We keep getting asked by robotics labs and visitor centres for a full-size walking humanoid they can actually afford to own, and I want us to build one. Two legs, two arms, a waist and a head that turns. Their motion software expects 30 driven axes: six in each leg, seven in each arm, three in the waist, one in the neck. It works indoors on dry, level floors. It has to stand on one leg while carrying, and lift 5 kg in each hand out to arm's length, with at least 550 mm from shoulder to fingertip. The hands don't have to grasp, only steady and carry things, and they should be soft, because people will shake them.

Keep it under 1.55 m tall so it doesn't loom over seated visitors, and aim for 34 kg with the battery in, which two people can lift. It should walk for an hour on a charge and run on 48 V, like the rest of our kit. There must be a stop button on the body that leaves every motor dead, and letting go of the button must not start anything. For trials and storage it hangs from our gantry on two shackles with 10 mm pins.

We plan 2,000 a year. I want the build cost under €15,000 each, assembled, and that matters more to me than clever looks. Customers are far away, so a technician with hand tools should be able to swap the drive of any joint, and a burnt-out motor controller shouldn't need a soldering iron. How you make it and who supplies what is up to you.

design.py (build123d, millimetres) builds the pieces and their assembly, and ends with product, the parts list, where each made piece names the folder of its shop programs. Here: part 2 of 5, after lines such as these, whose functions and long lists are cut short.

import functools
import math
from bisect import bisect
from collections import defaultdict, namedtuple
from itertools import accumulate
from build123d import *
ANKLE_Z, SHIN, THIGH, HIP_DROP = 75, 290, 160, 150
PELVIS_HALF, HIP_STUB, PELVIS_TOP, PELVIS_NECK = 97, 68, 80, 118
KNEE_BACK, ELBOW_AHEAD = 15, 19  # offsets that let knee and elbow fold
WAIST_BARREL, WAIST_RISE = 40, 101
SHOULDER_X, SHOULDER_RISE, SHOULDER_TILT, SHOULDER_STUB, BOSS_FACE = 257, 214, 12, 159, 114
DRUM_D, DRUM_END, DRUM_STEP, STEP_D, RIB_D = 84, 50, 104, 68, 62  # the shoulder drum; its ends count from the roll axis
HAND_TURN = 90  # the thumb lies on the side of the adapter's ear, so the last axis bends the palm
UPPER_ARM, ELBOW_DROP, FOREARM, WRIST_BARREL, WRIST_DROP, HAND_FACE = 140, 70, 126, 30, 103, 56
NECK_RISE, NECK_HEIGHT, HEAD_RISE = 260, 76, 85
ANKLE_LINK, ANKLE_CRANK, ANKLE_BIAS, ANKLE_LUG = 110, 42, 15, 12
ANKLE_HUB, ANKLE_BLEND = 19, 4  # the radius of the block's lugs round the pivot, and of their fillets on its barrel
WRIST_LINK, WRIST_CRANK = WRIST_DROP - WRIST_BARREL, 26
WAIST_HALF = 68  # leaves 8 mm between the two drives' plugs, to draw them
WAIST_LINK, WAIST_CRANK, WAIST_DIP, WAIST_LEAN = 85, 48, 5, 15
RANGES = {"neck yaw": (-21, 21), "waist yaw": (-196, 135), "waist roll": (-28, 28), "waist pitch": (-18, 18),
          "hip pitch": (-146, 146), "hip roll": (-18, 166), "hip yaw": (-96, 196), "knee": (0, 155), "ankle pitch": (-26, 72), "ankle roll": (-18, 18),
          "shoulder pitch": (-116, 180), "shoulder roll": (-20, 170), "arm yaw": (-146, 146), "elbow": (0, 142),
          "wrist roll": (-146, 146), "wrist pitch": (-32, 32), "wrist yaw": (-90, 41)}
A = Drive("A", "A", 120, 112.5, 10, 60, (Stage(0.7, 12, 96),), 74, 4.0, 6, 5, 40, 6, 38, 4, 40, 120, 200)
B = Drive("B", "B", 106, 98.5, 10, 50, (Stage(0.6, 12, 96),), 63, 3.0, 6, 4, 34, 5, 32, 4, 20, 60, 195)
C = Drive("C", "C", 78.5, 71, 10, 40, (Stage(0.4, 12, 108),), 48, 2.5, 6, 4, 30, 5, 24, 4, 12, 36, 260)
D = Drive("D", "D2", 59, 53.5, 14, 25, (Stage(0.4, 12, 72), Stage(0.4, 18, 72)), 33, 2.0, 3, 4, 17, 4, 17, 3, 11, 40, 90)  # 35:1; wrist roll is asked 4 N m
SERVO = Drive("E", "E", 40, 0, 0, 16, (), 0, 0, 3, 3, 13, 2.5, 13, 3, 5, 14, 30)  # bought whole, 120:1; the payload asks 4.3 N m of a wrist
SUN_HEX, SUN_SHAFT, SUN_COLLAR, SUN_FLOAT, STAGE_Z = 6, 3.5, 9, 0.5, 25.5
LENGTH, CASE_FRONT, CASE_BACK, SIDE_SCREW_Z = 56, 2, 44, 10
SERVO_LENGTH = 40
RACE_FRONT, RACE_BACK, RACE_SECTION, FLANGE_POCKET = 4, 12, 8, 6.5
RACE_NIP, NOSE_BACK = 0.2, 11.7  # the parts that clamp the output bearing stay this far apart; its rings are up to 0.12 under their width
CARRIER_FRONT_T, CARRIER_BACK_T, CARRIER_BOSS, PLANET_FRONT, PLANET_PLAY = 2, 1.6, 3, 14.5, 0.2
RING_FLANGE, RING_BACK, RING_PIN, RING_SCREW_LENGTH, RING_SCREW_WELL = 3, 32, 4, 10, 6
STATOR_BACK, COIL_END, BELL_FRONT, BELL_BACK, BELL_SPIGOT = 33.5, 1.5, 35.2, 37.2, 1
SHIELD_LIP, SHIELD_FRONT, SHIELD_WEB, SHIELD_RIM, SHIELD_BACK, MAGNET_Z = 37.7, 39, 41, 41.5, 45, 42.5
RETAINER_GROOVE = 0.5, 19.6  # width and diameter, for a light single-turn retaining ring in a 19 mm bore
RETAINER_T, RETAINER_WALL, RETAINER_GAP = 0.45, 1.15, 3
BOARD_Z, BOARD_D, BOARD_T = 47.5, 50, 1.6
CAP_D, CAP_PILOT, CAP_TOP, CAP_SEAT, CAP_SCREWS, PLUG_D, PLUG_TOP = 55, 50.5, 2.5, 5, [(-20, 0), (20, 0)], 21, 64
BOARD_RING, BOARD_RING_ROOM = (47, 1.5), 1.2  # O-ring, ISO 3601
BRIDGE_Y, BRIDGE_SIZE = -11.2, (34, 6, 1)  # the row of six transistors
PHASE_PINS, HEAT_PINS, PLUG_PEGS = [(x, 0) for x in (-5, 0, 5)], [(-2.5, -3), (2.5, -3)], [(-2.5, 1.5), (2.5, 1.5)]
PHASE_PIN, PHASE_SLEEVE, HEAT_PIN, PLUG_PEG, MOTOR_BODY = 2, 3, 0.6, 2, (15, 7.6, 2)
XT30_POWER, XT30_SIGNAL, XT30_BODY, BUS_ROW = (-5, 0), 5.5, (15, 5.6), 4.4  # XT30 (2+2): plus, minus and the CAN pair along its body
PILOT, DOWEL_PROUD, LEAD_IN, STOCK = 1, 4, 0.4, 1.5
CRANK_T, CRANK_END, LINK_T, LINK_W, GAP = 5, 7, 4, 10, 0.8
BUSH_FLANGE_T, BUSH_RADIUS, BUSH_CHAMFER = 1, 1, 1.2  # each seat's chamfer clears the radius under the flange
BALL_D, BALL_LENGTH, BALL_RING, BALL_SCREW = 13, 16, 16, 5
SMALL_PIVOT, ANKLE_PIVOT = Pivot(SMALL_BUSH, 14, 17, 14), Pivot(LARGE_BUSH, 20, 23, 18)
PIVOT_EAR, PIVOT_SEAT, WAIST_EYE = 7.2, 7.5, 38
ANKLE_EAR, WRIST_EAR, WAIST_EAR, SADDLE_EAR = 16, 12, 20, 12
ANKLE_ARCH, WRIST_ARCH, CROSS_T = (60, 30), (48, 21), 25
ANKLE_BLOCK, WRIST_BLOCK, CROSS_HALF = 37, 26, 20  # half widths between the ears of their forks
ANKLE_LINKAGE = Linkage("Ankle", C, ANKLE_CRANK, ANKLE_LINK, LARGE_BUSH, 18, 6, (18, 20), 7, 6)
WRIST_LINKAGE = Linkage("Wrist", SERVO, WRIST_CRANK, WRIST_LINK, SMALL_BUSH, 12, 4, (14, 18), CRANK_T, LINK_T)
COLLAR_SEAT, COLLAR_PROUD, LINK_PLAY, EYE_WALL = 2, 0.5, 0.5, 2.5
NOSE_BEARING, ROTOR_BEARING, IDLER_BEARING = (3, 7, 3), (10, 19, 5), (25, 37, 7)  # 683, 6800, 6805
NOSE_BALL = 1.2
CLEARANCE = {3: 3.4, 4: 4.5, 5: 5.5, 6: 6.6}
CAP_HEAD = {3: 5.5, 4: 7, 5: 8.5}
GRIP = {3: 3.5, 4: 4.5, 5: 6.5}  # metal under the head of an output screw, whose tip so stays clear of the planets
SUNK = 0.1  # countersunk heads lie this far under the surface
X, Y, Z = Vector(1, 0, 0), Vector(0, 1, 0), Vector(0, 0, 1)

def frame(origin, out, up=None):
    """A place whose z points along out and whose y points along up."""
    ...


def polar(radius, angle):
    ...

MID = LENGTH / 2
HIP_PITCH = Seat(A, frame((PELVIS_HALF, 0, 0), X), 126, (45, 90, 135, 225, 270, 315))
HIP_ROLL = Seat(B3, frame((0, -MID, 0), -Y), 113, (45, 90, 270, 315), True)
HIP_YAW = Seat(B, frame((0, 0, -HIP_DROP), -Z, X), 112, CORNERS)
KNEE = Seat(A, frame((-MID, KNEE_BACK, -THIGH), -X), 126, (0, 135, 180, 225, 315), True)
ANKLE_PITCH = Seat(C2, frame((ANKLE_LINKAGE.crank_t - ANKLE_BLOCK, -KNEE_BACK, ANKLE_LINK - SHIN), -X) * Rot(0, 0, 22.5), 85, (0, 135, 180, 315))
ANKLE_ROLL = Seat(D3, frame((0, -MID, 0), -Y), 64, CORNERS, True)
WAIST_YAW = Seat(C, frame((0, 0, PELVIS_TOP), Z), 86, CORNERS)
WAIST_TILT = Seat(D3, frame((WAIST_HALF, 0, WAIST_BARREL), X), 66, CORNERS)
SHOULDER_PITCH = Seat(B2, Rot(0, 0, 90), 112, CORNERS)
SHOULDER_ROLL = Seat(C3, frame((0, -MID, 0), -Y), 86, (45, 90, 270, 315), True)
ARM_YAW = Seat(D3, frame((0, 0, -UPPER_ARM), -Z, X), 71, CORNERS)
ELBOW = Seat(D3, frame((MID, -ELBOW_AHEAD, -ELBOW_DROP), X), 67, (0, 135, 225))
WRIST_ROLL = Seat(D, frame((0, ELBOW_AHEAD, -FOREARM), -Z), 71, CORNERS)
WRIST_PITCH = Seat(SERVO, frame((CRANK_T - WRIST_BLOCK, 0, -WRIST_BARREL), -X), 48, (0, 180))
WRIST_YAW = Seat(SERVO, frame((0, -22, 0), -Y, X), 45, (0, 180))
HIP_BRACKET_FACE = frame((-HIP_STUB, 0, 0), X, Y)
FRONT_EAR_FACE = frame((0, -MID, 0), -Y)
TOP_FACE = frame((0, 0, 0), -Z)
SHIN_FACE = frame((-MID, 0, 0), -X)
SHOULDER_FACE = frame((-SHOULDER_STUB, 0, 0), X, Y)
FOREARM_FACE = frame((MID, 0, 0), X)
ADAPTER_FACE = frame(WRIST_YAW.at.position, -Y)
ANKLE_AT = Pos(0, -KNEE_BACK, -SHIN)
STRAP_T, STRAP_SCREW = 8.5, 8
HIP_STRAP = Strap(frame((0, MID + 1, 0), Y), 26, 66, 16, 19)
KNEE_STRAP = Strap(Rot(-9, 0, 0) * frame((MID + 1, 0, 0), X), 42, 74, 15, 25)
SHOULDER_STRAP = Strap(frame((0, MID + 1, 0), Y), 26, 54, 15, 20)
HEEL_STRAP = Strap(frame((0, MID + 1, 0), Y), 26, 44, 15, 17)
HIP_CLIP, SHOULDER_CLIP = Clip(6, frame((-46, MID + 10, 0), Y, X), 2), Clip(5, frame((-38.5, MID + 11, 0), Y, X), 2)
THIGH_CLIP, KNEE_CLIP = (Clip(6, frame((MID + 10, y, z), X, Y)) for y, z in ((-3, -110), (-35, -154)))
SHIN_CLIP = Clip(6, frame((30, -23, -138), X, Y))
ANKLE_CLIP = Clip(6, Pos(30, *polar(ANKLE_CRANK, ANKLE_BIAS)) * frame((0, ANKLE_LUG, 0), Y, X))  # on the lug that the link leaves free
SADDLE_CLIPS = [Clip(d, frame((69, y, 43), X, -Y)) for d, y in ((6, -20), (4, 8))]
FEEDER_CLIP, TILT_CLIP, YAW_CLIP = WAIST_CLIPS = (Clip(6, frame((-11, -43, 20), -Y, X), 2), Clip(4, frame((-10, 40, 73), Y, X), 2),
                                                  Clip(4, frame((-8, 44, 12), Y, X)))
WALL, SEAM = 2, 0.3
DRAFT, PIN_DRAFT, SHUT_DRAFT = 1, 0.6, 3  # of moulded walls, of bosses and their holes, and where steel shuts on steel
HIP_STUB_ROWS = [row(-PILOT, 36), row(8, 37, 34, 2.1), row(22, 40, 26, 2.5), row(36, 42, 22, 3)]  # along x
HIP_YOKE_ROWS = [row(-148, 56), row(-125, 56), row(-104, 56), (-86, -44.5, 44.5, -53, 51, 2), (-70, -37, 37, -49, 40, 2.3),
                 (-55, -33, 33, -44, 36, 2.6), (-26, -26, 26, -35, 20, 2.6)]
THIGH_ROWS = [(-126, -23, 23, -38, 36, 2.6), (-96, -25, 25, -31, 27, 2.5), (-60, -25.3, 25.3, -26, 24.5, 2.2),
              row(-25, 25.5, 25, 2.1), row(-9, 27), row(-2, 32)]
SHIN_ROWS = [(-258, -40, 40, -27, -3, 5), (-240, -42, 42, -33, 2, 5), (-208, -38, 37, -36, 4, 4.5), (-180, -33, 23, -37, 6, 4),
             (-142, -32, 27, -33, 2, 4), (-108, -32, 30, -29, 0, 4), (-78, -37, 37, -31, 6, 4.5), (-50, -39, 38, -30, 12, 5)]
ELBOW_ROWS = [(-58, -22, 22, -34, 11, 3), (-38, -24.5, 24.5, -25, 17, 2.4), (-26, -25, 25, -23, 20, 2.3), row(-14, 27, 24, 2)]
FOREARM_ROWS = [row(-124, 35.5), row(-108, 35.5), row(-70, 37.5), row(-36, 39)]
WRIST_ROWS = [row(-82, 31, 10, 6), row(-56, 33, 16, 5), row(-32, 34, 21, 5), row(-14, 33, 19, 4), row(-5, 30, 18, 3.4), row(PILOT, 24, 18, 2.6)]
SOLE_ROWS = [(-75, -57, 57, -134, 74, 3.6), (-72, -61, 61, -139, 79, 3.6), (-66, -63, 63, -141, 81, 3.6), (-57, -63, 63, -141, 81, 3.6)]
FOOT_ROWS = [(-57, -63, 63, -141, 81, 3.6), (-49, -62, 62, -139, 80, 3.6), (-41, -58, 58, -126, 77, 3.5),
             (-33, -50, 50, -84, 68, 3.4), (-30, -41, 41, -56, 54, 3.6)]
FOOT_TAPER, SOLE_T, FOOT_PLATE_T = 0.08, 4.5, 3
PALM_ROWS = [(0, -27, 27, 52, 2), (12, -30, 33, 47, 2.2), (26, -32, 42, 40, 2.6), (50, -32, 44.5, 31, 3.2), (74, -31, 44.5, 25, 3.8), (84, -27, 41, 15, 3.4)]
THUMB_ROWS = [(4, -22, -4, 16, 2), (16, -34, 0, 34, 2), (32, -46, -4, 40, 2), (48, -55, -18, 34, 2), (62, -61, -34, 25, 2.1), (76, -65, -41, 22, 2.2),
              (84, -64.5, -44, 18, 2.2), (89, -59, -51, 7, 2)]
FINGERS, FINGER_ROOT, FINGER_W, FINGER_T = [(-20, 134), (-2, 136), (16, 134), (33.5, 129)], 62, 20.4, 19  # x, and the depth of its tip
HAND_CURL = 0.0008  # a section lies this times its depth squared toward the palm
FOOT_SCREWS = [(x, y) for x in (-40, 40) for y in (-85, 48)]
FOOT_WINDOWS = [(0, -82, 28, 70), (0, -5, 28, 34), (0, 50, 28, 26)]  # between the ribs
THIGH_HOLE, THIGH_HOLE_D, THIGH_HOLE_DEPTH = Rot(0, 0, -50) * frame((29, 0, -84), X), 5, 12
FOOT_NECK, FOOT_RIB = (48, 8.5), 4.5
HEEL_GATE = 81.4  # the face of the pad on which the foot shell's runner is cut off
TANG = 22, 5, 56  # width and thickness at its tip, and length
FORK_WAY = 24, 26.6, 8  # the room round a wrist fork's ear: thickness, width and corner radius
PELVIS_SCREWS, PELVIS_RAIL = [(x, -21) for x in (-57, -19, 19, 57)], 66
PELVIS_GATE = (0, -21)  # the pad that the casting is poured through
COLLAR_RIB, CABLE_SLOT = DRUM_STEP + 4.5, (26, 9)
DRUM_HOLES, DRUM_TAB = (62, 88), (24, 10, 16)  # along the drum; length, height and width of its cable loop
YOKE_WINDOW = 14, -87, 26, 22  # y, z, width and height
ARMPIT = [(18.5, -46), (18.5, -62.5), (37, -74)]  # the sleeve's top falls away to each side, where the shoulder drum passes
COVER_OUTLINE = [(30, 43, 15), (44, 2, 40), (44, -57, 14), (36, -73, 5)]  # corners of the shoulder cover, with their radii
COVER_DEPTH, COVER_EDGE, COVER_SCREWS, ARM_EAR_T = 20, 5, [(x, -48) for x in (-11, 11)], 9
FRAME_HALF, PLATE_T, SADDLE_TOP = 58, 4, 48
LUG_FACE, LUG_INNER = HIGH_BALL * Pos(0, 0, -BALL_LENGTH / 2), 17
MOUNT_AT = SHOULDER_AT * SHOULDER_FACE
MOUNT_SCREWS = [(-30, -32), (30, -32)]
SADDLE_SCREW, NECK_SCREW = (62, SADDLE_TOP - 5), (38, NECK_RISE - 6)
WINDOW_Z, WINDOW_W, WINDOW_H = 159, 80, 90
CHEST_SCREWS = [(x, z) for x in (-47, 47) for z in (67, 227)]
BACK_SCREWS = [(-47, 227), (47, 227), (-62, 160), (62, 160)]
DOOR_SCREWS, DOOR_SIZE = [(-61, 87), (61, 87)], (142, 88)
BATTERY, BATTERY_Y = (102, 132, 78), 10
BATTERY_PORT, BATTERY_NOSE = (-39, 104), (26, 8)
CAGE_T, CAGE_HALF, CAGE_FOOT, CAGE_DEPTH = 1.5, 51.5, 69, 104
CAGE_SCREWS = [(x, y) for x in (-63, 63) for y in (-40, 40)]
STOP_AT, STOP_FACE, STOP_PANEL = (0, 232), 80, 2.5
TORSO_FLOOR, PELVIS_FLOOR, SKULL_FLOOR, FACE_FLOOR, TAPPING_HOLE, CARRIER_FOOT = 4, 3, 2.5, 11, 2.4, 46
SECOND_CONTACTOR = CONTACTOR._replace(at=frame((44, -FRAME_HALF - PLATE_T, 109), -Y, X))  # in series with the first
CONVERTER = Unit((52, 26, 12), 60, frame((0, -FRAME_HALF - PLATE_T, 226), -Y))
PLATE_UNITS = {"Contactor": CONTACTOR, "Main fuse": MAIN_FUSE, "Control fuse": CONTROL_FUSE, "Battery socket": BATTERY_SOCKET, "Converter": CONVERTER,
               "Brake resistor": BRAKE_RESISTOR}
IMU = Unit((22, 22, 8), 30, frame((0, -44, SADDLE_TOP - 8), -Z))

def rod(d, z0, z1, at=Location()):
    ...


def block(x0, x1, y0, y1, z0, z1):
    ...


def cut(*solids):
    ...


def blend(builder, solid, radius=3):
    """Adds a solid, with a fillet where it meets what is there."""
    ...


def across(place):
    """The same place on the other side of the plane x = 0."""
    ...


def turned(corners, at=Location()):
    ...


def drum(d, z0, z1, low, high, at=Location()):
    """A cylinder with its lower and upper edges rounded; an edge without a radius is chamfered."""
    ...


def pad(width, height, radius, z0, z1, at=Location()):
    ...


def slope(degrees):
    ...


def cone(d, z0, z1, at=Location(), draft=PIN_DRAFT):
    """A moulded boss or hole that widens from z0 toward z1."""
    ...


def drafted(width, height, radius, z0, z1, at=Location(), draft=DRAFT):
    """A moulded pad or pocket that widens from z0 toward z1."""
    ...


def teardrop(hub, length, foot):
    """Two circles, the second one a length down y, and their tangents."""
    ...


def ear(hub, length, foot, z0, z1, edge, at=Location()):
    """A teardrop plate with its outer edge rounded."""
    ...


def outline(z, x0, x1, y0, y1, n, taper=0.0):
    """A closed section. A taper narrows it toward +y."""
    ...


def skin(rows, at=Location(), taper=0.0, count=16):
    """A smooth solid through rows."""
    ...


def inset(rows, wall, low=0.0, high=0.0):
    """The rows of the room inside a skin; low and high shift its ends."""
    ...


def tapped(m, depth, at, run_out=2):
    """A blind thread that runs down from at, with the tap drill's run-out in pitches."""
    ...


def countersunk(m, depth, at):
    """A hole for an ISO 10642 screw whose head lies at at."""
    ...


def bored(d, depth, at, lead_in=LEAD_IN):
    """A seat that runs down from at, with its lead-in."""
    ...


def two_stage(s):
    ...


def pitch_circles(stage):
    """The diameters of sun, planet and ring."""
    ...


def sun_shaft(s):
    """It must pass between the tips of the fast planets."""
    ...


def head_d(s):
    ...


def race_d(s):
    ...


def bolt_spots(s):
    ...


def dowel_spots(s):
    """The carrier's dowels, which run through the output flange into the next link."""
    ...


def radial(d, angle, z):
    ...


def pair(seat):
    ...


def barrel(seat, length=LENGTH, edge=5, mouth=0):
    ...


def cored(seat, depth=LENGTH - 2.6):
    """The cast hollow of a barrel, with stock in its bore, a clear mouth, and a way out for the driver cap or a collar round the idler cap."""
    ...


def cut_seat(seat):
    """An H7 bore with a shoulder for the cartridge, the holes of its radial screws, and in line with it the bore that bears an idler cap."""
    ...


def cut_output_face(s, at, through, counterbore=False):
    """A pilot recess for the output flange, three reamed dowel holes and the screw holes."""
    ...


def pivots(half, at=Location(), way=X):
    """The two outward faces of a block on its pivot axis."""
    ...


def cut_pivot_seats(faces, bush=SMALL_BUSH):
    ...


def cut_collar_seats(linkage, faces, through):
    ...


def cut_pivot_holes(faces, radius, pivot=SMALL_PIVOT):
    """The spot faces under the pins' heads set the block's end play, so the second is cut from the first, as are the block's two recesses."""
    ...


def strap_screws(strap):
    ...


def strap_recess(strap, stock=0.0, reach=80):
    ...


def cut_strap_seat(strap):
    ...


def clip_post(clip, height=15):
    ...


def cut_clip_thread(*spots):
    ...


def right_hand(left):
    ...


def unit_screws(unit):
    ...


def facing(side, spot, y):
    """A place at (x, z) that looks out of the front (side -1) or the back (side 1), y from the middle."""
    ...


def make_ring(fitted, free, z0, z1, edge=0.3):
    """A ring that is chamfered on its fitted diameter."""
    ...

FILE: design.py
def make_planet_carrier(s):
    """A cage: two plates, joined by posts, hold each planet's pin at both ends. The planets are drawn at their pitch circles.

    The thinnest pins, 5 mm in size D, bend with 170 MPa at peak torque. The link's screws go into its bosses.
    """
    stage = s.stages[-1]
    (sun, planet, ring), tips, plate = pitch_circles(stage), 2 * stage.module + 0.6, -RACE_BACK - CARRIER_FRONT_T
    back = 2 - STAGE_Z if two_stage(s) else 2.5 - RING_BACK
    axles = [Pos(polar((sun + ring) / 4, 90 + 360 * k / stage.planets)) for k in range(stage.planets)]
    with BuildPart() as part:
        add(turned([(6, -RACE_BACK), (s.bore + 4, -RACE_BACK), (s.bore + 4, plate), (ring - tips, plate), (ring - tips, back - PLANET_PLAY - CARRIER_BACK_T),
                    (sun + tips, back - PLANET_PLAY - CARRIER_BACK_T), (sun + tips, back - PLANET_PLAY), (ring - tips - 5, back - PLANET_PLAY),
                    (ring - tips - 5, plate), (6, plate)]))
        cut(*(rod(planet + tips, back - PLANET_PLAY, plate, at) for at in axles))
        add([rod(round(0.45 * planet), back - PLANET_PLAY, plate, at) for at in axles])
        add([rod(planet - 0.1, back, -PLANET_FRONT, at) for at in axles])
        add([turned([(0, DOWEL_PROUD), (s.pin - 0.03, DOWEL_PROUD, 0.4), (s.pin - 0.03, 0), (s.pin + 0.015, -1), (s.pin + 0.015, -RACE_BACK), (0, -RACE_BACK)],
                    Pos(spot)) for spot in dowel_spots(s)])
        add([rod(s.bolt + 2, -RACE_BACK, CARRIER_BOSS - RACE_BACK, Pos(spot)) for spot in bolt_spots(s)])
        cut(*(rod(s.bolt, plate, 0, Pos(spot)) for spot in bolt_spots(s)))
    return part.part


def make_first_stage(s):
    """The fast carrier of a two-stage set, with its planets and the hollow sun of the slow stage."""
    (fast, planet, ring), (slow, _, _) = map(pitch_circles, s.stages)
    with BuildPart() as part:
        add([rod(slow - 0.1, -STAGE_Z, -RACE_BACK - 2.2), rod(ring - 3, -STAGE_Z - 2, -STAGE_Z)])
        with PolarLocations((fast + ring) / 4, s.stages[0].planets):
            add(rod(planet - 0.1, 0.5 - RING_BACK, -STAGE_Z - 2))
        Hole(sun_shaft(s) / 2 + 0.04, LENGTH)
    return part.part


def make_sun_gear(s):
    """Its collar stops on the bell; its nose slides in the nose bearing, so the rotor bearing alone locates the rotor.

    Suns of 12 teeth have a profile shift of 0.4, which leaves 3.2 mm between the planets' tips of size D for the nose to pass.
    """
    journal, width = NOSE_BEARING[0] - 0.005, NOSE_BEARING[2]
    teeth, front = pitch_circles(s.stages[0])[0] - 0.1, -STAGE_Z - 2.2 if two_stage(s) else -PLANET_FRONT
    nose = -NOSE_BACK - SUN_FLOAT
    shaft = [(sun_shaft(s), nose - 0.3), (sun_shaft(s), front), (teeth, front)]
    with BuildPart() as part:
        add(turned([(0, width - NOSE_BACK), (journal, width - NOSE_BACK, 0.3), (journal, nose), *shaft, (teeth, -RING_BACK - 1),
                    (SUN_COLLAR, -RING_BACK - 1), (SUN_COLLAR, -BELL_FRONT), (0, -BELL_FRONT)]))
        with BuildSketch(Plane.XY.offset(-MAGNET_Z)):
            RegularPolygon(SUN_HEX / 2 + 0.01, 6, major_radius=False)
        extrude(amount=MAGNET_Z - BELL_FRONT)
    return part.part


def make_output_magnet(s):
    """A ring on the flange's head, magnetised across its diameter; it stands on the bearing's inner ring."""
    d = head_d(s)
    return turned([(d, -RACE_FRONT), (d + 1.6, -RACE_FRONT), (d + 1.6, 0.4 - RACE_FRONT), (d + 4, 0.4 - RACE_FRONT), (d + 4, -1.6), (d, -1.6)])


def make_output_sensor():
    """A potted Hall angle sensor, which sits in the case like one of the ring gear's screws."""
    return turned([(0, 3.8), (5.9, 3.8), (5.9, 0), (3.3, 0), (3.3, -6, 0.3), (0, -6)])


def make_board_ring():
    with BuildPart() as part:
        Torus(sum(BOARD_RING) / 2, BOARD_RING[1] / 2)
    return part.part


def make_gap_pad():
    """It leads the transistors' heat into the cap; drawn as it sits."""
    return pad(*BRIDGE_SIZE[:2], 1, CAP_TOP - LENGTH, -BOARD_Z - BOARD_T - BRIDGE_SIZE[2], Pos(0, BRIDGE_Y))


def make_output_race(s, outer):
    middle = s.bore + RACE_SECTION
    return make_ring(*((race_d(s), middle + 0.1) if outer else (s.bore, middle)), -RACE_BACK, -RACE_FRONT)


def make_bearing_ring(size, outer):
    bore, outside, width = size
    middle = bore + 0.32 * (outside - bore)
    return make_ring(*((outside, middle + 0.1) if outer else (bore, middle)), 0, width, 0.15)


def make_nose_ring(outer):
    """The balls, which alone hold the floating inner ring, are drawn as a ridge in the outer one."""
    bore, outside, width = NOSE_BEARING
    with BuildPart() as part:
        add(make_bearing_ring(NOSE_BEARING, outer))
        with Locations((0, 0, width / 2)):
            Torus((bore + outside) / 4, NOSE_BALL / 2 + (0 if outer else 0.05), mode=Mode.ADD if outer else Mode.SUBTRACT)
    return part.part


def make_bus_plug(extra=0):
    """Two keyed sockets for power and CAN, each with its plug; their boot leans on the cap. The long plugs reach through an idler."""
    with BuildPart() as part:
        add(rod(PLUG_D - 0.4, -LENGTH, 2 - LENGTH))
        add([pad(*XT30_BODY, 1.5, -PLUG_TOP - extra, -BOARD_Z - BOARD_T, Pos(0, y)) for y in (-BUS_ROW, BUS_ROW)])
    return part.part


def make_retaining_ring():
    d = RETAINER_GROOVE[1]
    with BuildPart() as part:
        add(make_ring(d, d - 2 * RETAINER_WALL, -SHIELD_FRONT, RETAINER_T - SHIELD_FRONT, 0.05))
        cut(block(-RETAINER_GAP / 2, RETAINER_GAP / 2, 0, d, -LENGTH, 0))
    return part.part


def make_motor_plug():
    """It ends the motor's lead and stands on two pegs in the end shield's channel, so the board is pushed onto rigid pins."""
    width, depth, height = MOTOR_BODY
    with BuildPart() as part:
        add(pad(width, depth, 1.5, -height, 0))
        for spots, d, tip in ((PHASE_PINS, PHASE_PIN, -7), (HEAT_PINS, HEAT_PIN, -4), (PLUG_PEGS, PLUG_PEG + 0.06, 2.2)):
            add([turned([(0, 0), (d, 0), (d, tip, d / 4), (0, tip)], Pos(spot)) for spot in spots])
    return part.part


def make_motor_socket():
    """Sprung sleeves under the board; those of the phases reach through it and are open, so the pins are seen to enter."""
    width, depth, height = MOTOR_BODY
    with BuildPart() as part:
        add([pad(width, depth, 1.5, 0, height), *(rod(PHASE_SLEEVE - 0.05, -BOARD_T - 0.5, 0, Pos(spot)) for spot in PHASE_PINS)])
        for spots, d in ((PHASE_PINS, PHASE_PIN), (HEAT_PINS, HEAT_PIN)):
            cut(*(bored(d, 5, Pos(*spot, height)) for spot in spots))
    return part.part


def make_servo_case():
    with BuildPart() as part:
        add(turned([(0, -10), (head_d(SERVO) + 0.05, -10), (head_d(SERVO) + 0.05, -CASE_FRONT), (SERVO.d - 0.06, -CASE_FRONT, 0.4),
                    (SERVO.d - 0.06, -SERVO_LENGTH, 0.4), (0, -SERVO_LENGTH)]))
        add(pad(12, 8, 1, -SERVO_LENGTH - 5, -SERVO_LENGTH))
        cut(*(rod(3, -7, 1, radial(SERVO.d, angle, -SIDE_SCREW_Z)) for angle in (0, 180)))
    return part.part


def make_servo_output():
    with BuildPart() as part:
        add(rod(head_d(SERVO) - 0.05, -9.9, 0))
        add([rod(SERVO.pin - 0.03, 0, 3, Pos(spot)) for spot in dowel_spots(SERVO)])
        with Locations(*bolt_spots(SERVO)):
            Hole(SERVO.bolt / 2, 8)
    return part.part


# ================================================================ links
def pelvis_hatch():
    return pad(92, 84, 14, 0, 60, frame((0, 0, -36), -Z))


def pelvis_window(side, grow=0.0, shape=pad):
    return shape(92 + 2 * grow, 54 + 2 * grow, 12 + grow, 0, 40, facing(side, (0, 15), 43.5))


def guard_window(grow):
    return pelvis_window(-1, grow, functools.partial(drafted, draft=PIN_DRAFT))


def pelvis_casting():
    """Three barrels in one; it lies under the covers."""
    with BuildPart() as part:
        add(drum(HIP_PITCH.outer, CASE_FRONT - PELVIS_HALF, PELVIS_HALF - CASE_FRONT, 0, 0, frame((0, 0, 0), X)))
        blend(part, barrel(WAIST_YAW, CASE_BACK + 4, 0), 2)
        for side, spots in ((-1, PELVIS_SCREWS), (1, [*PELVIS_SCREWS, PELVIS_GATE])):
            add([rod(12, -12, 0, facing(side, spot, PELVIS_RAIL)) for spot in spots])
        cut(rod(A.d - 2 * STOCK, -PELVIS_HALF, PELVIS_HALF, frame((0, 0, 0), X)) - rod(WAIST_YAW.outer, -CASE_BACK - 4, 0, WAIST_YAW.at))
        cut(rod(C.d - 2 * STOCK, -LENGTH, 0, WAIST_YAW.at))
        cut(*(pelvis_window(side) for side in (-1, 1)), pelvis_hatch())
    return part.part


def make_pelvis():
    with BuildPart() as part:
        add(pelvis_casting())
        for seat in (*pair(HIP_PITCH), WAIST_YAW):
            cut_seat(seat)
        cut(*(tapped(3, 6, facing(side, spot, PELVIS_RAIL)) for side in (-1, 1) for spot in PELVIS_SCREWS))
    return part.part


def make_window_guard():
    """A smooth nylon lip round a window of the pelvis, on which the leads slide as the waist turns."""
    barrel_axis = frame((0, 0, 0), X)
    with BuildPart() as part:
        add(pelvis_window(-1, 2))
        cut(rod(HIP_PITCH.outer, -PELVIS_HALF, PELVIS_HALF, barrel_axis))
        add(guard_window(-0.3))
        add(rod(HIP_PITCH.outer + 4, -PELVIS_HALF, PELVIS_HALF, barrel_axis), mode=Mode.INTERSECT)
        cut(rod(A.d - 6, -PELVIS_HALF, PELVIS_HALF, barrel_axis), guard_window(-2.2))
        fillet(part.faces().filter_by(lambda face: face.inner_wires()).sort_by(SortBy.AREA)[-1].inner_wires()[0].edges(), 1.2)
    return part.part


def hip_wells(reach=140):
    """Ways for the output screws and their driver, through the empty barrel."""
    return [rod(CAP_HEAD[A.bolt] + 1.5, GRIP[A.bolt], reach, HIP_BRACKET_FACE * Pos(spot)) for spot in bolt_spots(A)]


def hip_bracket_casting():
    with BuildPart() as part:
        add(barrel(HIP_ROLL, edge=7, mouth=1.2))
        blend(part, skin(HIP_STUB_ROWS, HIP_BRACKET_FACE, count=8))
        add(clip_post(HIP_CLIP))
        cut(cored(HIP_ROLL))
        cut(*hip_wells())
    return part.part


def make_hip_bracket():
    with BuildPart() as part:
        add(hip_bracket_casting())
        cut_seat(HIP_ROLL)
        cut_clip_thread(HIP_CLIP.at)
        cut_output_face(A, HIP_BRACKET_FACE, 24)
    return part.part


def cable_port(seat, way):
    return frame(seat.at.position + Z * (LENGTH + (3 if seat is HIP_YAW else 2.5)), way)


def cable_slot(grow, z0, z1, at=Location()):
    return pad(CABLE_SLOT[0] + 2 * grow, CABLE_SLOT[1] + 2 * grow, CABLE_SLOT[1] / 2 + grow - 0.1, z0, z1, at)


def cable_way(seat, way=Y):
    """A slot beside the plug of a cartridge that lies along its limb."""
    return cable_slot(0, 0, 100, cable_port(seat, way))


def make_cable_grommet(d):
    """Split, to close round two leads, and bored 0.5 under their size to grip them; drawn as it sits."""
    with BuildPart() as part:
        add([cable_slot(-0.03, -7, 0), cable_slot(1.5, 0, 1)])
        with GridLocations(2 * BUS_ROW, 0, 2, 1):
            Hole(d / 2)
    return part.part


def finger_ways(y, z, width, height):
    """A window in each side, behind the limb's widest line, through which two fingers reach a yaw drive's plugs."""
    return [pad(width, height, 8, 0, 50, at) for at in pivots(22.5, Pos(0, y, z))]


def yoke_dimple():
    return rod(9, 0, 60, facing(-1, (0, -66), 41))


def hip_yoke_casting():
    with BuildPart() as part:
        add(skin(HIP_YOKE_ROWS, count=20))
        cut(block(-60, 60, PILOT - MID, 60, -HIP_ROLL.outer / 2 - 2, 0))
        add(ear(37, 66, 38, -PILOT, 8.5, 4, FRONT_EAR_FACE))
        with BuildPart(mode=Mode.SUBTRACT):
            add(turned([(0, -HIP_DROP), (B.d - 2 * STOCK, -HIP_DROP), (B.d - 2 * STOCK, -102), (81, -86), (67, -71), (56, -63), (0, -63)]))
            cut(block(-22, 22, 16, 60, -87, -60))
        cut(strap_recess(HIP_STRAP, 1))
        cut(cable_way(HIP_YAW), yoke_dimple())
        cut(*finger_ways(*YOKE_WINDOW))
    return part.part


def make_hip_yoke():
    with BuildPart() as part:
        add(hip_yoke_casting())
        cut_seat(HIP_YAW)
        cut_output_face(B, FRONT_EAR_FACE, 12, counterbore=True)
        cut(rod(12, 0, 12, FRONT_EAR_FACE))
        cut_strap_seat(HIP_STRAP)
    return part.part


def strap_casting(strap):
    with BuildPart() as part:
        add(ear(strap.hub, strap.length, strap.foot, 0, STRAP_T, 3))
        with BuildPart(mode=Mode.SUBTRACT):
            add(ear(strap.hub - 3.5, strap.length, strap.foot - 3.5, -1, STRAP_T - 3, 1.5))
            cut(rod(IDLER_BEARING[1] + 10, -1, STRAP_T), block(-50, 50, -18, -2 if strap.hub < 30 else -15, -1, STRAP_T),
                block(-50, 50, -100, 10 - strap.length, -1, STRAP_T))
        Hole(IDLER_BEARING[1] / 2 - 2, STRAP_T)
    return part.part


def make_strap(strap):
    with BuildPart() as part:
        add(strap_casting(strap))
        cut(bored(IDLER_BEARING[1] - 0.02, IDLER_BEARING[2], TOP_FACE))
        with Locations((0, 0, STRAP_T)), Locations(*strap_screws(strap)):
            CounterBoreHole(CLEARANCE[4] / 2, 4, STRAP_T - 5)
    return part.part


def well_d(s):
    """A hollow that clears the heads of all output screws."""
    return s.circle + CAP_HEAD[s.bolt] + 1.5


def thigh_casting():
    with BuildPart() as part:
        add(barrel(KNEE, edge=6))
        blend(part, skin(THIGH_ROWS), 2.5)
        add(drum(68, -4, PILOT, 0, 0))
        add([clip_post(THIGH_CLIP), clip_post(KNEE_CLIP)])
        cut(cored(KNEE))
        cut(rod(well_d(B), GRIP[B.bolt], THIGH + 70, TOP_FACE))
    return part.part


@functools.cache
def make_left_thigh():
    with BuildPart() as part:
        add(thigh_casting())
        cut_seat(KNEE)
        cut_clip_thread(THIGH_CLIP.at, KNEE_CLIP.at)
        cut_output_face(B, TOP_FACE, 8)
        cut(rod(THIGH_HOLE_D, -THIGH_HOLE_DEPTH, 3, THIGH_HOLE))
    return part.part


def make_right_thigh():
    return right_hand(make_left_thigh())


def fork_ears(faces, radius, length, root, inner=-3):
    return [ear(radius, length, root, inner, GAP + PIVOT_EAR, 2.5, at * Rot(0, 0, 180)) for at in faces]


def arch(half, height, radius, at):
    """The room between the ears of a fork."""
    return pad(2 * (half + GAP), 2 * height, radius, -80, 80, at * frame((0, 0, 0), -Y))


def shin_window(reach=60):
    return pad(14, 54, 6.9, -reach, reach, facing(1, (14, -107), 0))


def shin_pocket(reach=60):
    """It lightens the shin from behind."""
    return pad(29, 62, 7, -24.5, reach, facing(1, (-11.5, -102), 0))


def crank_room(seat, behind, low, reach=30):
    """Room on the inner side for the cartridge to go in, and for its crank and link to swing."""
    mouth = (seat.at * Pos(0, 0, -CASE_FRONT)).position
    return [rod(seat.size.d + 2.6, -CASE_FRONT, reach, seat.at),
            block(mouth.X - reach - CASE_FRONT, mouth.X, mouth.Y + behind, 60, low, mouth.Z + seat.size.d / 2 + 2)]


def shin_casting():
    with BuildPart() as part:
        add(skin(SHIN_ROWS, count=20))
        cut(rod(KNEE.outer + 4, -80, -PILOT, SHIN_FACE))
        add(ear(37, 60, 18, -PILOT, 11, 4.5, Rot(-10, 0, 0) * SHIN_FACE))
        add(barrel(ANKLE_PITCH))
        add(fork_ears(pivots(ANKLE_BLOCK, ANKLE_AT), ANKLE_EAR, 45, 16.5))
        cut(arch(ANKLE_BLOCK, *ANKLE_ARCH, ANKLE_AT))
        add(clip_post(SHIN_CLIP, 7))
        cut(cored(ANKLE_PITCH))
        for room in (*crank_room(ANKLE_PITCH, 16.8, -SHIN), crank_room(ANKLE_PITCH, 8.5, -228)[1], shin_window(), shin_pocket(),
                     strap_recess(KNEE_STRAP, 1)):
            cut(room)
    return part.part


@functools.cache
def make_left_shin():
    with BuildPart() as part:
        add(shin_casting())
        cut_seat(ANKLE_PITCH)
        cut_clip_thread(SHIN_CLIP.at)
        cut_output_face(A, SHIN_FACE, 14, counterbore=True)
        cut_strap_seat(KNEE_STRAP)
        cut_pivot_holes(pivots(ANKLE_BLOCK, ANKLE_AT), ANKLE_EAR, ANKLE_PIVOT)
    return part.part


def make_right_shin():
    return right_hand(make_left_shin())


def link_pins(half, crank, bias=0):
    return pivots(half, Pos(0, *polar(crank, bias)))


def heel_room(reach=100):
    """The heel strap's hub turns between the block's two lugs."""
    return rod(CAP_D + 2, -reach, -LENGTH, ANKLE_ROLL.at)


def ankle_block_casting():
    with BuildPart() as part:
        add(barrel(ANKLE_ROLL, edge=2))
        extrude(frame((0, 0, 0), X) * Rot(0, 0, 90 + ANKLE_BIAS) * teardrop(ANKLE_HUB, ANKLE_CRANK, ANKLE_LUG), ANKLE_BLOCK, both=True)
        fillet(part.edges(Select.NEW), ANKLE_BLEND)
        cut(cored(ANKLE_ROLL), heel_room())
    return part.part


def make_ankle_block():
    with BuildPart() as part:
        add(ankle_block_casting())
        cut_seat(ANKLE_ROLL)
        cut_pivot_seats(pivots(ANKLE_BLOCK), ANKLE_PIVOT.bush)
        cut_collar_seats(ANKLE_LINKAGE, link_pins(ANKLE_BLOCK, ANKLE_CRANK, ANKLE_BIAS), 24)
        cut_clip_thread(ANKLE_CLIP.at, across(ANKLE_CLIP.at))
    return part.part


def foot_plan(z, wall):
    return Face(outline(z, *inset(SOLE_ROWS, wall)[-1][1:], FOOT_TAPER))


def foot_casting():
    """The round lug, on a plate that the shell hides, with two ribs that sweep up into the lug and a post for the heel strap."""
    floor, (width, depth) = SOLE_T - ANKLE_Z, FOOT_NECK
    front, back = PILOT - MID - depth, PILOT - MID
    with BuildPart() as part:
        extrude(foot_plan(floor, 6.2), FOOT_PLATE_T, dir=Z)
        add(block(-width / 2, width / 2, front, back, floor + 1, -10))
        add(drum(62, -2 * PILOT, 8.5, 0, 3, FRONT_EAR_FACE) - rod(64, -2 * PILOT, -PILOT, FRONT_EAR_FACE))
        for x in (-width / 2, width / 2 - FOOT_RIB):
            with BuildSketch(Plane.YZ.offset(x)) as rib:
                Polygon((-122, floor + 1), (66, floor + 1), (66, floor + 6), (back, floor + 24), (back, floor + 40), (front, floor + 40),
                        (front, floor + 26), (-122, floor + 6), align=None)
                fillet(rib.vertices().filter_by_position(Axis.Y, floor + 20, floor + 30), 12)
            extrude(amount=FOOT_RIB)
        add(block(-14, 14, MID - 10.5, MID + 2, floor + 1, 7 - HEEL_STRAP.length))
        add(block(-width / 2, width / 2, MID - 8, MID, floor + 1, floor + 12))
        cut(*(pad(across_x, length, 6, floor, floor + 5, Pos(x, y)) for x, y, across_x, length in FOOT_WINDOWS))
    return part.part


def make_foot_frame():
    with BuildPart() as part:
        add(foot_casting())
        cut_output_face(D, FRONT_EAR_FACE, 12, counterbore=True)
        cut_strap_seat(HEEL_STRAP)
        cut(*(rod(CLEARANCE[3], -ANKLE_Z, -60, Pos(spot)) for spot in FOOT_SCREWS))
    return part.part

def foot_room(wall):
    return skin(inset(FOOT_ROWS, wall, -1, -wall), taper=FOOT_TAPER)


def heel_ways():
    """Through the shell to the heel strap's screws."""
    return [rod(8, 36, 90, HEEL_STRAP.at * at) for at in strap_screws(HEEL_STRAP)]


def make_foot_shell():
    plate = SOLE_T + FOOT_PLATE_T - ANKLE_Z
    with BuildPart() as part:
        add(skin(FOOT_ROWS, taper=FOOT_TAPER))
        add(block(-3.5, 3.5, HEEL_GATE - 1.5, HEEL_GATE, FOOT_ROWS[0][0], FOOT_ROWS[0][0] + 2))
        cut(foot_room(WALL))
        add_inside([cone(6, plate, -30, Pos(spot)) for spot in FOOT_SCREWS],
                   skin([(plate - 1, *inset(FOOT_ROWS, 1)[0][1:]), *inset(FOOT_ROWS, 1, -0.5, -1)], taper=FOOT_TAPER))
        cut(pad(64, 85, 3, -45, 0, Pos(0, 2.5)))
        cut(*heel_ways())
        with BuildPart(mode=Mode.SUBTRACT):  # the crease across the instep
            with BuildSketch(Plane.XY.offset(-40)):
                SlotArc(Edge.make_three_point_arc((-26, -80), (0, -88), (26, -80)), 2)
            extrude(amount=12)
            cut(skin(FOOT_ROWS, Pos(0, 0, -0.6), FOOT_TAPER))
        cut(*(tapping_hole(22, frame((*spot, plate), -Z)) for spot in FOOT_SCREWS))
    return part.part


def make_sole():
    with BuildPart() as part:
        add(skin(SOLE_ROWS, taper=FOOT_TAPER, count=10))
        loft([foot_plan(SOLE_T - ANKLE_Z, 6), foot_plan(SOLE_ROWS[-1][0] + 1, 4)], mode=Mode.SUBTRACT)
        cut(*(rod(8, -ANKLE_Z, -60, Pos(spot)) for spot in FOOT_SCREWS))  # ways to the shell's screws
        cut(*(pad(64, 4, 1.9, -ANKLE_Z - 1, 1.2 - ANKLE_Z, Pos(0, y)) for y in range(-114, 60, 14)))  # tread
    return part.part


def waist_base_casting():
    with BuildPart() as part:
        add(drum(WAIST_TILT.outer, CASE_FRONT - WAIST_HALF, WAIST_HALF - CASE_FRONT, 2, 2, frame((0, 0, WAIST_BARREL), X)))
        blend(part, drum(54, -PILOT, 26, 0, 0))
        add([ear(WAIST_EAR, 42, 21, GAP, GAP + PIVOT_EAR, 1, at) for at in pivots(CROSS_HALF, Pos(0, 0, WAIST_RISE), Y)])
        add([clip_post(clip, 18 if clip is TILT_CLIP else 24) for clip in WAIST_CLIPS])
        cut(rod(D.d - 2 * STOCK, -WAIST_HALF, WAIST_HALF, frame((0, 0, WAIST_BARREL), X)))
        cut(rod(well_d(C), GRIP[C.bolt], WAIST_RISE))
        cut(pad(44, 26, 7, 0, 30, facing(1, (0, WAIST_BARREL), 15)))  # way for the leads, and for two fingers to their plugs
    return part.part


def make_waist_base():
    with BuildPart() as part:
        add(waist_base_casting())
        for seat in pair(WAIST_TILT):
            cut_seat(seat)
        cut_output_face(C, Location(), 8)
        cut_clip_thread(*(clip.at for clip in WAIST_CLIPS))
        cut_pivot_holes(pivots(CROSS_HALF, Pos(0, 0, WAIST_RISE), Y), WAIST_EAR)
    return part.part


def cross_blank():
    return block(-CROSS_HALF, CROSS_HALF, -CROSS_HALF, CROSS_HALF, -CROSS_T / 2, CROSS_T / 2)


def make_waist_cross():
    with BuildPart() as part:
        add(cross_blank())
        cut_pivot_seats(pivots(CROSS_HALF) + pivots(CROSS_HALF, way=Y))
        Hole(9)
    return part.part


def saddle_casting():
    """The torso's floor, with the pitch ears and the lugs of the two waist links."""
    with BuildPart() as part:
        add(pad(2 * CAGE_FOOT, 2 * FRAME_HALF, 2, SADDLE_TOP - 10, SADDLE_TOP))
        cut(*(pad(26, 80, 5, 0, SADDLE_TOP - 3, Pos(x, -10)) for x in (-43, 43)), pad(34, 62, 6, 0, SADDLE_TOP, Pos(0, 5)))
        cut(pad(46, 26, 3, 0, IMU.at.position.Z, Pos(0, IMU.at.position.Y)))
        add(fork_ears(pivots(CROSS_HALF), SADDLE_EAR, 39, 14.5, GAP))
        cut(block(-40, 40, -20, 20, SADDLE_TOP, SADDLE_TOP + 10))
        with BuildPart():
            _, y, z = LUG_FACE.position
            with BuildSketch(Plane.YZ.offset(LUG_INNER)) as lug:
                Polygon((y - 9, z - 10), (y + 10, z - 10), (FRAME_HALF - 1, SADDLE_TOP - 10), (y - 19, SADDLE_TOP - 10), align=None)
                fillet(lug.vertices().group_by(Axis.Y)[0], 7)
            extrude(amount=20)
            split(bisect_by=Plane(LUG_FACE), keep=Keep.BOTTOM)
            mirror(about=Plane.YZ)
    return part.part


def make_saddle():
    with BuildPart() as part:
        add(saddle_casting())
        cut_pivot_holes(pivots(CROSS_HALF), SADDLE_EAR)
        for clip in SADDLE_CLIPS:
            cut_clip_thread(clip.at, across(clip.at))
        cut(*(rod(BALL_SCREW, -15, 1, at) for at in (LUG_FACE, across(LUG_FACE))))
        cut(*(tapped(4, 9.2, facing(side, (x * SADDLE_SCREW[0], SADDLE_SCREW[1]), FRAME_HALF)) for side in (-1, 1) for x in (-1, 1)))
        cut(*(rod(3, SADDLE_TOP - 11, SADDLE_TOP, Pos(spot)) for spot in CAGE_SCREWS), *(rod(3, -9, 1, at) for at in unit_screws(IMU)))
    return part.part


def shoulder_mount_casting():
    """It holds the pitch cartridge between the two frame plates."""
    with BuildPart() as part:
        add(barrel(SHOULDER_PITCH, CASE_BACK + 3, 0))
        add([pad(12, 16, 3, -FRAME_HALF, FRAME_HALF, facing(1, spot, 0)) for spot in MOUNT_SCREWS])
        cut(cored(SHOULDER_PITCH))
    return part.part


def make_shoulder_mount():
    with BuildPart() as part:
        add(shoulder_mount_casting())
        cut_seat(SHOULDER_PITCH)
        cut(*(tapped(4, 9.2, facing(side, spot, FRAME_HALF)) for side in (-1, 1) for spot in MOUNT_SCREWS))
    return part.part


def collar_screws(d):
    return pivots(d / 2, Pos(-COLLAR_RIB, 0, 0), Y)


def shoulder_bracket_casting():
    """The roll drive's barrel on a tube, which has a rib for the drum's screws and a flange that closes the drum's end."""
    rib, end = SHOULDER_STUB - COLLAR_RIB, SHOULDER_STUB - DRUM_END
    with BuildPart() as part:
        add(barrel(SHOULDER_ROLL))
        blend(part, turned([(0, -PILOT), (61, -PILOT, 0.6), (61, 4), (48, 10), (48, rib - 4.5), (RIB_D, rib - 3), (RIB_D, rib + 3), (48, rib + 4.5),
                            (48, end - 3), (78, end - 2), (78, end), (48, end), (48, SHOULDER_STUB - 20), (0, SHOULDER_STUB - 20)], SHOULDER_FACE))
        add(clip_post(SHOULDER_CLIP))
        cut(cored(SHOULDER_ROLL))
        cut(rod(well_d(B), GRIP[B.bolt], SHOULDER_STUB + 50, SHOULDER_FACE))
    return part.part


def make_shoulder_bracket():
    with BuildPart() as part:
        add(shoulder_bracket_casting())
        cut_seat(SHOULDER_ROLL)
        cut_clip_thread(SHOULDER_CLIP.at)
        cut_output_face(B, SHOULDER_FACE, 8)
        cut(*(tapped(3, 6, at) for at in collar_screws(RIB_D)))
    return part.part


def collar_profile():
    """Its inside widens toward the arm, and the faces of its step lean, for draft."""
    return [(DRUM_D - 3.8, DRUM_END), (DRUM_D, DRUM_END, 0.5), (DRUM_D, DRUM_STEP - 0.8, 1.5), (STEP_D, DRUM_STEP, 0.8), (STEP_D, BOSS_FACE - 1, 0.6),
            (RIB_D + 0.3, BOSS_FACE - 1), (RIB_D + 0.6, DRUM_STEP - 2.6, 0.6), (DRUM_D - 5, DRUM_STEP - 3, 1)]


def collar_moulding():
    """The stepped drum between torso and arm, with two holes in each side and a loop on top for a cable tie."""
    length, height, width = DRUM_TAB
    with BuildPart() as part:
        add(turned(collar_profile(), frame((0, 0, 0), -X, Y)))
        for side in (-1, 1):
            tab = facing(side, (length / 2 + 3 - DRUM_STEP, DRUM_D / 2 + height / 2 - 1), 0)
            add(drafted(length, height + 1, 0.5, width / 2, 0, tab))
            cut(drafted(length - 6, height - 5.5, 1.5, 0, width, tab * Pos(0, 0.5)))
        cut(*(rod(5, -50, 50, facing(1, (-x, 0), 0)) for x in DRUM_HOLES))
    return part.part


def make_shoulder_collar():
    with BuildPart() as part:
        add(collar_moulding())
        cut(*(countersunk(3, 5, at) for at in collar_screws(STEP_D - 2 * SUNK)))
    return part.part


def fluted(seat, depth, deep):
    """The hollow of a sleeve: a thin wall, and four ribs that carry the cartridge."""
    with BuildPart() as part:
        with BuildSketch():
            Circle(seat.outer / 2 - 2.5)
            for angle in (45, 135):
                Rectangle(seat.outer, 11, rotation=angle, mode=Mode.SUBTRACT)
        extrude(amount=-depth)
        add(rod(seat.size.d - 2 * STOCK, -deep, 0))
    return seat.at * part.part


def sleeve_pads():
    """The sleeve's wall is thicker under the strap's post and under the ear."""
    return [block(-40, 40, 18.5, 40, -68, 0), block(-40, 40, -40, -24, -76, 0)]


def upper_arm_casting():
    """A sleeve for the yaw drive. Its front runs up into the ear, its back into the strap's post, and a bridge ties the two."""
    foot = CASE_FRONT - UPPER_ARM
    half = [*ARMPIT, (ARMPIT[-1][0], foot)]
    with BuildPart() as part:
        add(drum(ARM_YAW.outer, foot, -40, 0, 0))
        with BuildSketch(Plane.XZ):
            Polygon(*half, *((-x, z) for x, z in half[::-1]), align=None)
        extrude(amount=50, both=True, mode=Mode.INTERSECT)
        add(ear(28, 46, 19, -PILOT, ARM_EAR_T, 2, FRONT_EAR_FACE))
        with BuildPart(mode=Mode.SUBTRACT):
            add(fluted(ARM_YAW, 62, 89))
            cut(*sleeve_pads())
        cut(strap_recess(SHOULDER_STRAP, 1))
        cut(cable_way(ARM_YAW))
    return part.part


def cover_screws():
    return [FRONT_EAR_FACE * Pos(*spot, ARM_EAR_T) for spot in COVER_SCREWS]


def make_upper_arm():
    with BuildPart() as part:
        add(upper_arm_casting())
        cut_seat(ARM_YAW)
        cut_output_face(C, FRONT_EAR_FACE, 12, counterbore=True)
        cut_strap_seat(SHOULDER_STRAP)
        cut_clip_thread(*cover_screws())
    return part.part


def cover_body(wall=0.0):
    """The shoulder cover as a solid, or the room inside it."""
    corners = [*COVER_OUTLINE, *((-x, z, radius) for x, z, radius in COVER_OUTLINE[::-1])]
    with BuildPart() as part:
        for z in (-PILOT - wall, COVER_DEPTH - wall):
            with BuildSketch(Plane(FRONT_EAR_FACE).offset(z)) as sketch:
                Polygon(*((x, y) for x, y, _ in corners[::-1]), align=None)
                for x, y, radius in corners:
                    fillet(sketch.vertices().sort_by_distance((x, y, 0))[0], radius)
                offset(amount=-wall - (z + 2 * PILOT) * slope(DRAFT))
        loft(ruled=True)
        fillet(part.edges().group_by(Axis.Y)[0], COVER_EDGE - wall)
    return part.part


def cover_cuff():
    """Where the sleeve leaves the cover."""
    return rod(ARM_YAW.outer + 1, -110, -66)


def cover_armpit():
    """A notch in the inner flank, which passes the shoulder drum as the arm swings in."""
    with BuildPart() as part:
        with BuildSketch(Plane.YZ.offset(-33)):
            Polygon((-26, -17), (-42.7, -20), (-42.7, -39), (-37, -56), (-26, -67), align=None)
        extrude(amount=50, dir=-X)
    return part.part


@functools.cache
def make_left_shoulder_cover():
    with BuildPart() as part:
        add(cover_body())
        cut(cover_body(WALL))
        cut(cover_cuff(), cover_armpit())
        add_wells(cover_screws(), cover_body(WALL / 2), SKULL_FLOOR)
    return part.part


def make_right_shoulder_cover():
    return right_hand(make_left_shoulder_cover())


def elbow_well(reach=120):
    """The way for the output screws and their driver through the empty barrel, with a flute that the rear dowel's reamer runs out in."""
    return (pad(36, 27, 11, GRIP[D.bolt], reach, Pos(0, -4.5) * TOP_FACE) + rod(5.4, GRIP[D.bolt], reach, TOP_FACE * Pos(dowel_spots(D)[0]))
            + pad(36, 36, 11, ELBOW_DROP + 10, reach, TOP_FACE))


def elbow_groove():
    """It cores out the collar from above, round the hub."""
    return turned([(0, 2 * PILOT), (51, 2 * PILOT), (49, -13, 2), (0, -13)]) - pad(42, 38, 16, -20, 5, Pos(0, -2))


def elbow_casting():
    with BuildPart() as part:
        add(barrel(ELBOW, edge=3))
        blend(part, skin(ELBOW_ROWS, count=8))
        blend(part, drum(62, -18, PILOT, 2.5, 8), 1.5)
        cut(cored(ELBOW))
        cut(elbow_well(), elbow_groove())
    return part.part


@functools.cache
def make_left_elbow():
    with BuildPart() as part:
        add(elbow_casting())
        cut_seat(ELBOW)
        cut_output_face(D, TOP_FACE, 8)
    return part.part


def make_right_elbow():
    return right_hand(make_left_elbow())


def forearm_mouth():
    return turned([(0, -76), (68, -76), (73, -36), (73, 60), (0, 60)], Pos(0, ELBOW_AHEAD)) - block(MID - PILOT, 50, -50, 70, -80, 70)


def forearm_casting():
    with BuildPart() as part:
        add(skin(FOREARM_ROWS, Pos(0, ELBOW_AHEAD), count=12))
        add(pad(5, 52, 2.4, 0, 38.2, facing(-1, (0, -95), -ELBOW_AHEAD)))  # the rib down its front
        add(ear(24, 51, 15, -PILOT, 11, 5, Rot(22, 0, 0) * FOREARM_FACE))
        cut(fluted(WRIST_ROLL, 66, 66))
        cut(forearm_mouth())
        cut(cable_way(WRIST_ROLL, -X))
    return part.part


@functools.cache
def make_left_forearm():
    with BuildPart() as part:
        add(forearm_casting())
        cut_seat(WRIST_ROLL)
        cut_output_face(D, FOREARM_FACE, 12, counterbore=True)
    return part.part


def make_right_forearm():
    return right_hand(make_left_forearm())


def wrist_fork_casting():
    wrist = Pos(0, 0, -WRIST_DROP)
    with BuildPart() as part:
        add(skin(WRIST_ROWS))
        add(drum(WRIST_PITCH.outer, -30, 30, 4, 4, frame((0, 0, -WRIST_BARREL), X)))
        add(fork_ears(pivots(WRIST_BLOCK, wrist), WRIST_EAR, 36, 12.5))
        cut(arch(WRIST_BLOCK, *WRIST_ARCH, wrist))
        cut(rod(SERVO.d - 2 * STOCK, -70, 0, WRIST_PITCH.at))
        for room in (*crank_room(WRIST_PITCH, 12.7, -WRIST_DROP), crank_room(WRIST_PITCH, 10.5, -53)[1],
                     rod(well_d(D), GRIP[D.bolt], WRIST_DROP, TOP_FACE)):
            cut(room)
    return part.part


@functools.cache
def make_left_wrist_fork():
    with BuildPart() as part:
        add(wrist_fork_casting())
        cut_seat(WRIST_PITCH)
        cut_output_face(D, TOP_FACE, 8)
        cut_pivot_holes(pivots(WRIST_BLOCK, Pos(0, 0, -WRIST_DROP)), WRIST_EAR)
    return part.part


def make_right_wrist_fork():
    return right_hand(make_left_wrist_fork())


def wrist_block_casting():
    with BuildPart() as part:
        add(pad(WRIST_YAW.outer, WRIST_YAW.outer, 8, -SERVO_LENGTH - 2.5, -CASE_FRONT, WRIST_YAW.at))
        chamfer(part.edges().filter_by(Plane.XZ), 0.6)
        extrude(frame((0, 0, 0), X) * Rot(0, 0, 90) * teardrop(11, WRIST_CRANK, CRANK_END), WRIST_BLOCK, both=True)
        cut(rod(SERVO.d - 2 * STOCK, 1 - SERVO_LENGTH, 0, WRIST_YAW.at))
        cut(rod(28, -60, 0, WRIST_YAW.at))
    return part.part


def make_wrist_block():
    with BuildPart() as part:
        add(wrist_block_casting())
        cut_seat(WRIST_YAW)
        cut_pivot_seats(pivots(WRIST_BLOCK))
        cut_collar_seats(WRIST_LINKAGE, link_pins(WRIST_BLOCK, WRIST_CRANK), 14)
    return part.part


def tang(grow=0.0):
    """The blade that a hand is bonded on, along the wrist's y."""
    width, thickness, length = TANG
    return drafted(thickness + 2 * grow, width + 2 * grow, 2 + grow, -HAND_FACE - length - grow, 1 - HAND_FACE)


def fork_ways():
    """At full pitch and yaw together the fork's ear passes the back of the adapter's, on one flank for each hand."""
    pitch, yaw, middle = RANGES["wrist pitch"][1], -RANGES["wrist yaw"][0], WRIST_BLOCK + GAP + PIVOT_EAR / 2
    return [pad(*FORK_WAY, 0, WRIST_ARCH[0], Rot(0, sign * yaw, 0) * Rot(pitch, 0, 0) * Pos(sign * middle, 0)) for sign in (1, -1)]


def adapter_casting():
    """An L: the hand's disc, a foot across it, and the ear that rises from its edge on the thumb's side."""
    with BuildPart() as part:
        add(drum(56, -HAND_FACE, 4 - HAND_FACE, 0, 0))
        add(pad(22, 52, 6, 3 - HAND_FACE, 10 - HAND_FACE, Pos(0, 0.5)) & rod(54, -HAND_FACE, 0))
        add(ear(15, 41, 12, -PILOT, 6.5, 2, ADAPTER_FACE))
        add(tang())
        cut(*fork_ways())
    return part.part


def make_hand_adapter():
    with BuildPart() as part:
        add(adapter_casting())
        cut_output_face(SERVO, ADAPTER_FACE, 9, counterbore=True)
        cut(rod(3.5, 0, 9, ADAPTER_FACE))
    return part.part


def flesh(rows, count):
    return skin([(-HAND_FACE - depth, x0, x1, HAND_CURL * depth ** 2 - t / 2, HAND_CURL * depth ** 2 + t / 2, n) for depth, x0, x1, t, n in rows[::-1]], count=count)


def finger_rows(x, tip):
    stations = [(FINGER_ROOT, 0.8), (FINGER_ROOT + 16, 1), (tip - 32, 1), (tip - 9, 0.98), (tip - 2.5, 0.76), (tip, 0.36)]
    return [(depth, x - f * FINGER_W / 2, x + f * FINGER_W / 2, f * FINGER_T, 2.5) for depth, f in stations]


@functools.cache
def make_left_hand():
    """One piece of firm, self-skinning foam: four fingers that lie together, and a thumb that grows from its ball."""
    with BuildPart() as part:
        add(flesh(PALM_ROWS, 12))
        for x, tip in FINGERS:
            add(flesh(finger_rows(x, tip), 20))
        add(flesh(THUMB_ROWS, 20))
        cut(Rot(0, 0, HAND_TURN) * tang(0.05))
    return part.part


def make_right_hand():
    return right_hand(make_left_hand())


def crank_outline(s, throw, end=CRANK_END):
    return teardrop(head_d(s) / 2 + 2.5, throw, end)


def linkage_outline(linkage):
    return crank_outline(linkage.size, linkage.throw, linkage.collar / 2 + EYE_WALL)


def bolted_crank(s, shape, thickness):
    with BuildPart() as part:
        extrude(Pos(0, 0, -PILOT) * shape, PILOT + thickness, dir=Z)
        cut_output_face(s, Location(), thickness + 1)
        cut(*(countersunk(s.bolt, thickness, Pos(*spot, thickness - SUNK)) for spot in bolt_spots(s)))
    return part.part


def make_crank(linkage):
    with BuildPart() as part:
        add(bolted_crank(linkage.size, linkage_outline(linkage), linkage.crank_t))
        cut_collar_seats(linkage, [Pos(0, -linkage.throw, linkage.crank_t)], PILOT + linkage.crank_t)
    return part.part


def make_waist_crank():
    with BuildPart() as part:
        add(bolted_crank(D, crank_outline(D, WAIST_CRANK), CRANK_T))
        with Locations((0, -WAIST_CRANK)):
            Hole(BALL_SCREW / 2)
    return part.part


def make_link(length, eye, thickness=LINK_T, lead_in=LEAD_IN):
    with BuildPart() as part:
        with BuildSketch() as sketch:
            Rectangle(LINK_W, length, align=(Align.CENTER, Align.MIN))
            with Locations((0, 0), (0, length)):
                Circle(eye / 2 + max(EYE_WALL, thickness / 2))
            fillet([v for v in sketch.vertices() if abs(abs(v.X) - LINK_W / 2) < 0.01], 4)
        extrude(amount=thickness)
        cut(*(bored(eye, thickness, Pos(0, y, thickness), lead_in) for y in (0, length)))
    return part.part


def make_bushed_link(linkage):
    return make_link(linkage.length, linkage.bush.d, linkage.link_t, BUSH_CHAMFER)


def link_pin_top(linkage):
    return COLLAR_PROUD + linkage.bush.length + LINK_PLAY


def link_pin_profile(linkage):
    """From the face of the crank or block that it stands in."""
    hole, collar, journal, top = CLEARANCE[linkage.screw], linkage.collar - 0.02, linkage.bush.bore - 0.03, link_pin_top(linkage)
    return [(hole, top), (journal, top, 0.3), (journal, COLLAR_PROUD), (collar, COLLAR_PROUD), (collar, -COLLAR_SEAT, 0.3), (hole, -COLLAR_SEAT)]


def make_link_pin(linkage):
    return turned(link_pin_profile(linkage))


# ================================================================ torso frame
def frame_screws():
    """Where saddle, shoulder mounts and neck meet the two plates, as (x, z)."""
    mounts = [(MOUNT_AT * Pos(x, 0, z)).position for x, z in MOUNT_SCREWS]
    return [(sign * x, z) for x, z in (SADDLE_SCREW, *((p.X, p.Z) for p in mounts), NECK_SCREW) for sign in (-1, 1)]


def make_frame_plate(side):
    edge = [(69, SADDLE_TOP - 11), (72, 100), (85, 140), (72, 212), (56, 236), (45, NECK_RISE)]
    units = [at.position for unit in (*PLATE_UNITS.values(), SECOND_CONTACTOR) for at in unit_screws(unit)]
    with BuildPart() as part:
        with BuildSketch() as sketch:
            Polygon(*edge, *((-x, z) for x, z in edge[::-1]), align=None)
            fillet(sketch.vertices(), 4)
            with Locations((0, WINDOW_Z + 14 - 4 * (side < 0))):
                # The front window's wide corners leave metal round the second contactor's upper screw
                RectangleRounded(WINDOW_W + 14, WINDOW_H - 20 + 8 * (side < 0), 20 if side < 0 else 8, mode=Mode.SUBTRACT)
            if side > 0:
                with Locations((0, SADDLE_TOP + BATTERY[2] / 2)):
                    RectangleRounded(BATTERY[0] + 2, BATTERY[2] + 2, 2, mode=Mode.SUBTRACT)
                with Locations(STOP_AT):
                    SlotOverall(64, 28, mode=Mode.SUBTRACT)
            else:
                with Locations(BATTERY_PORT):
                    RectangleRounded(BATTERY_NOSE[1] + 2, BATTERY_NOSE[0] + 2, 2, mode=Mode.SUBTRACT)
                with Locations((0, CONVERTER.at.position.Z)):
                    SlotOverall(46, 18, mode=Mode.SUBTRACT)
            with Locations(*frame_screws()):
                Circle(CLEARANCE[4] / 2, mode=Mode.SUBTRACT)
            with Locations(*(BACK_SCREWS + DOOR_SCREWS if side > 0 else CHEST_SCREWS + [(p.X, p.Z) for p in units])):
                Circle(1.5, mode=Mode.SUBTRACT)
        extrude(amount=PLATE_T)
    return part.part
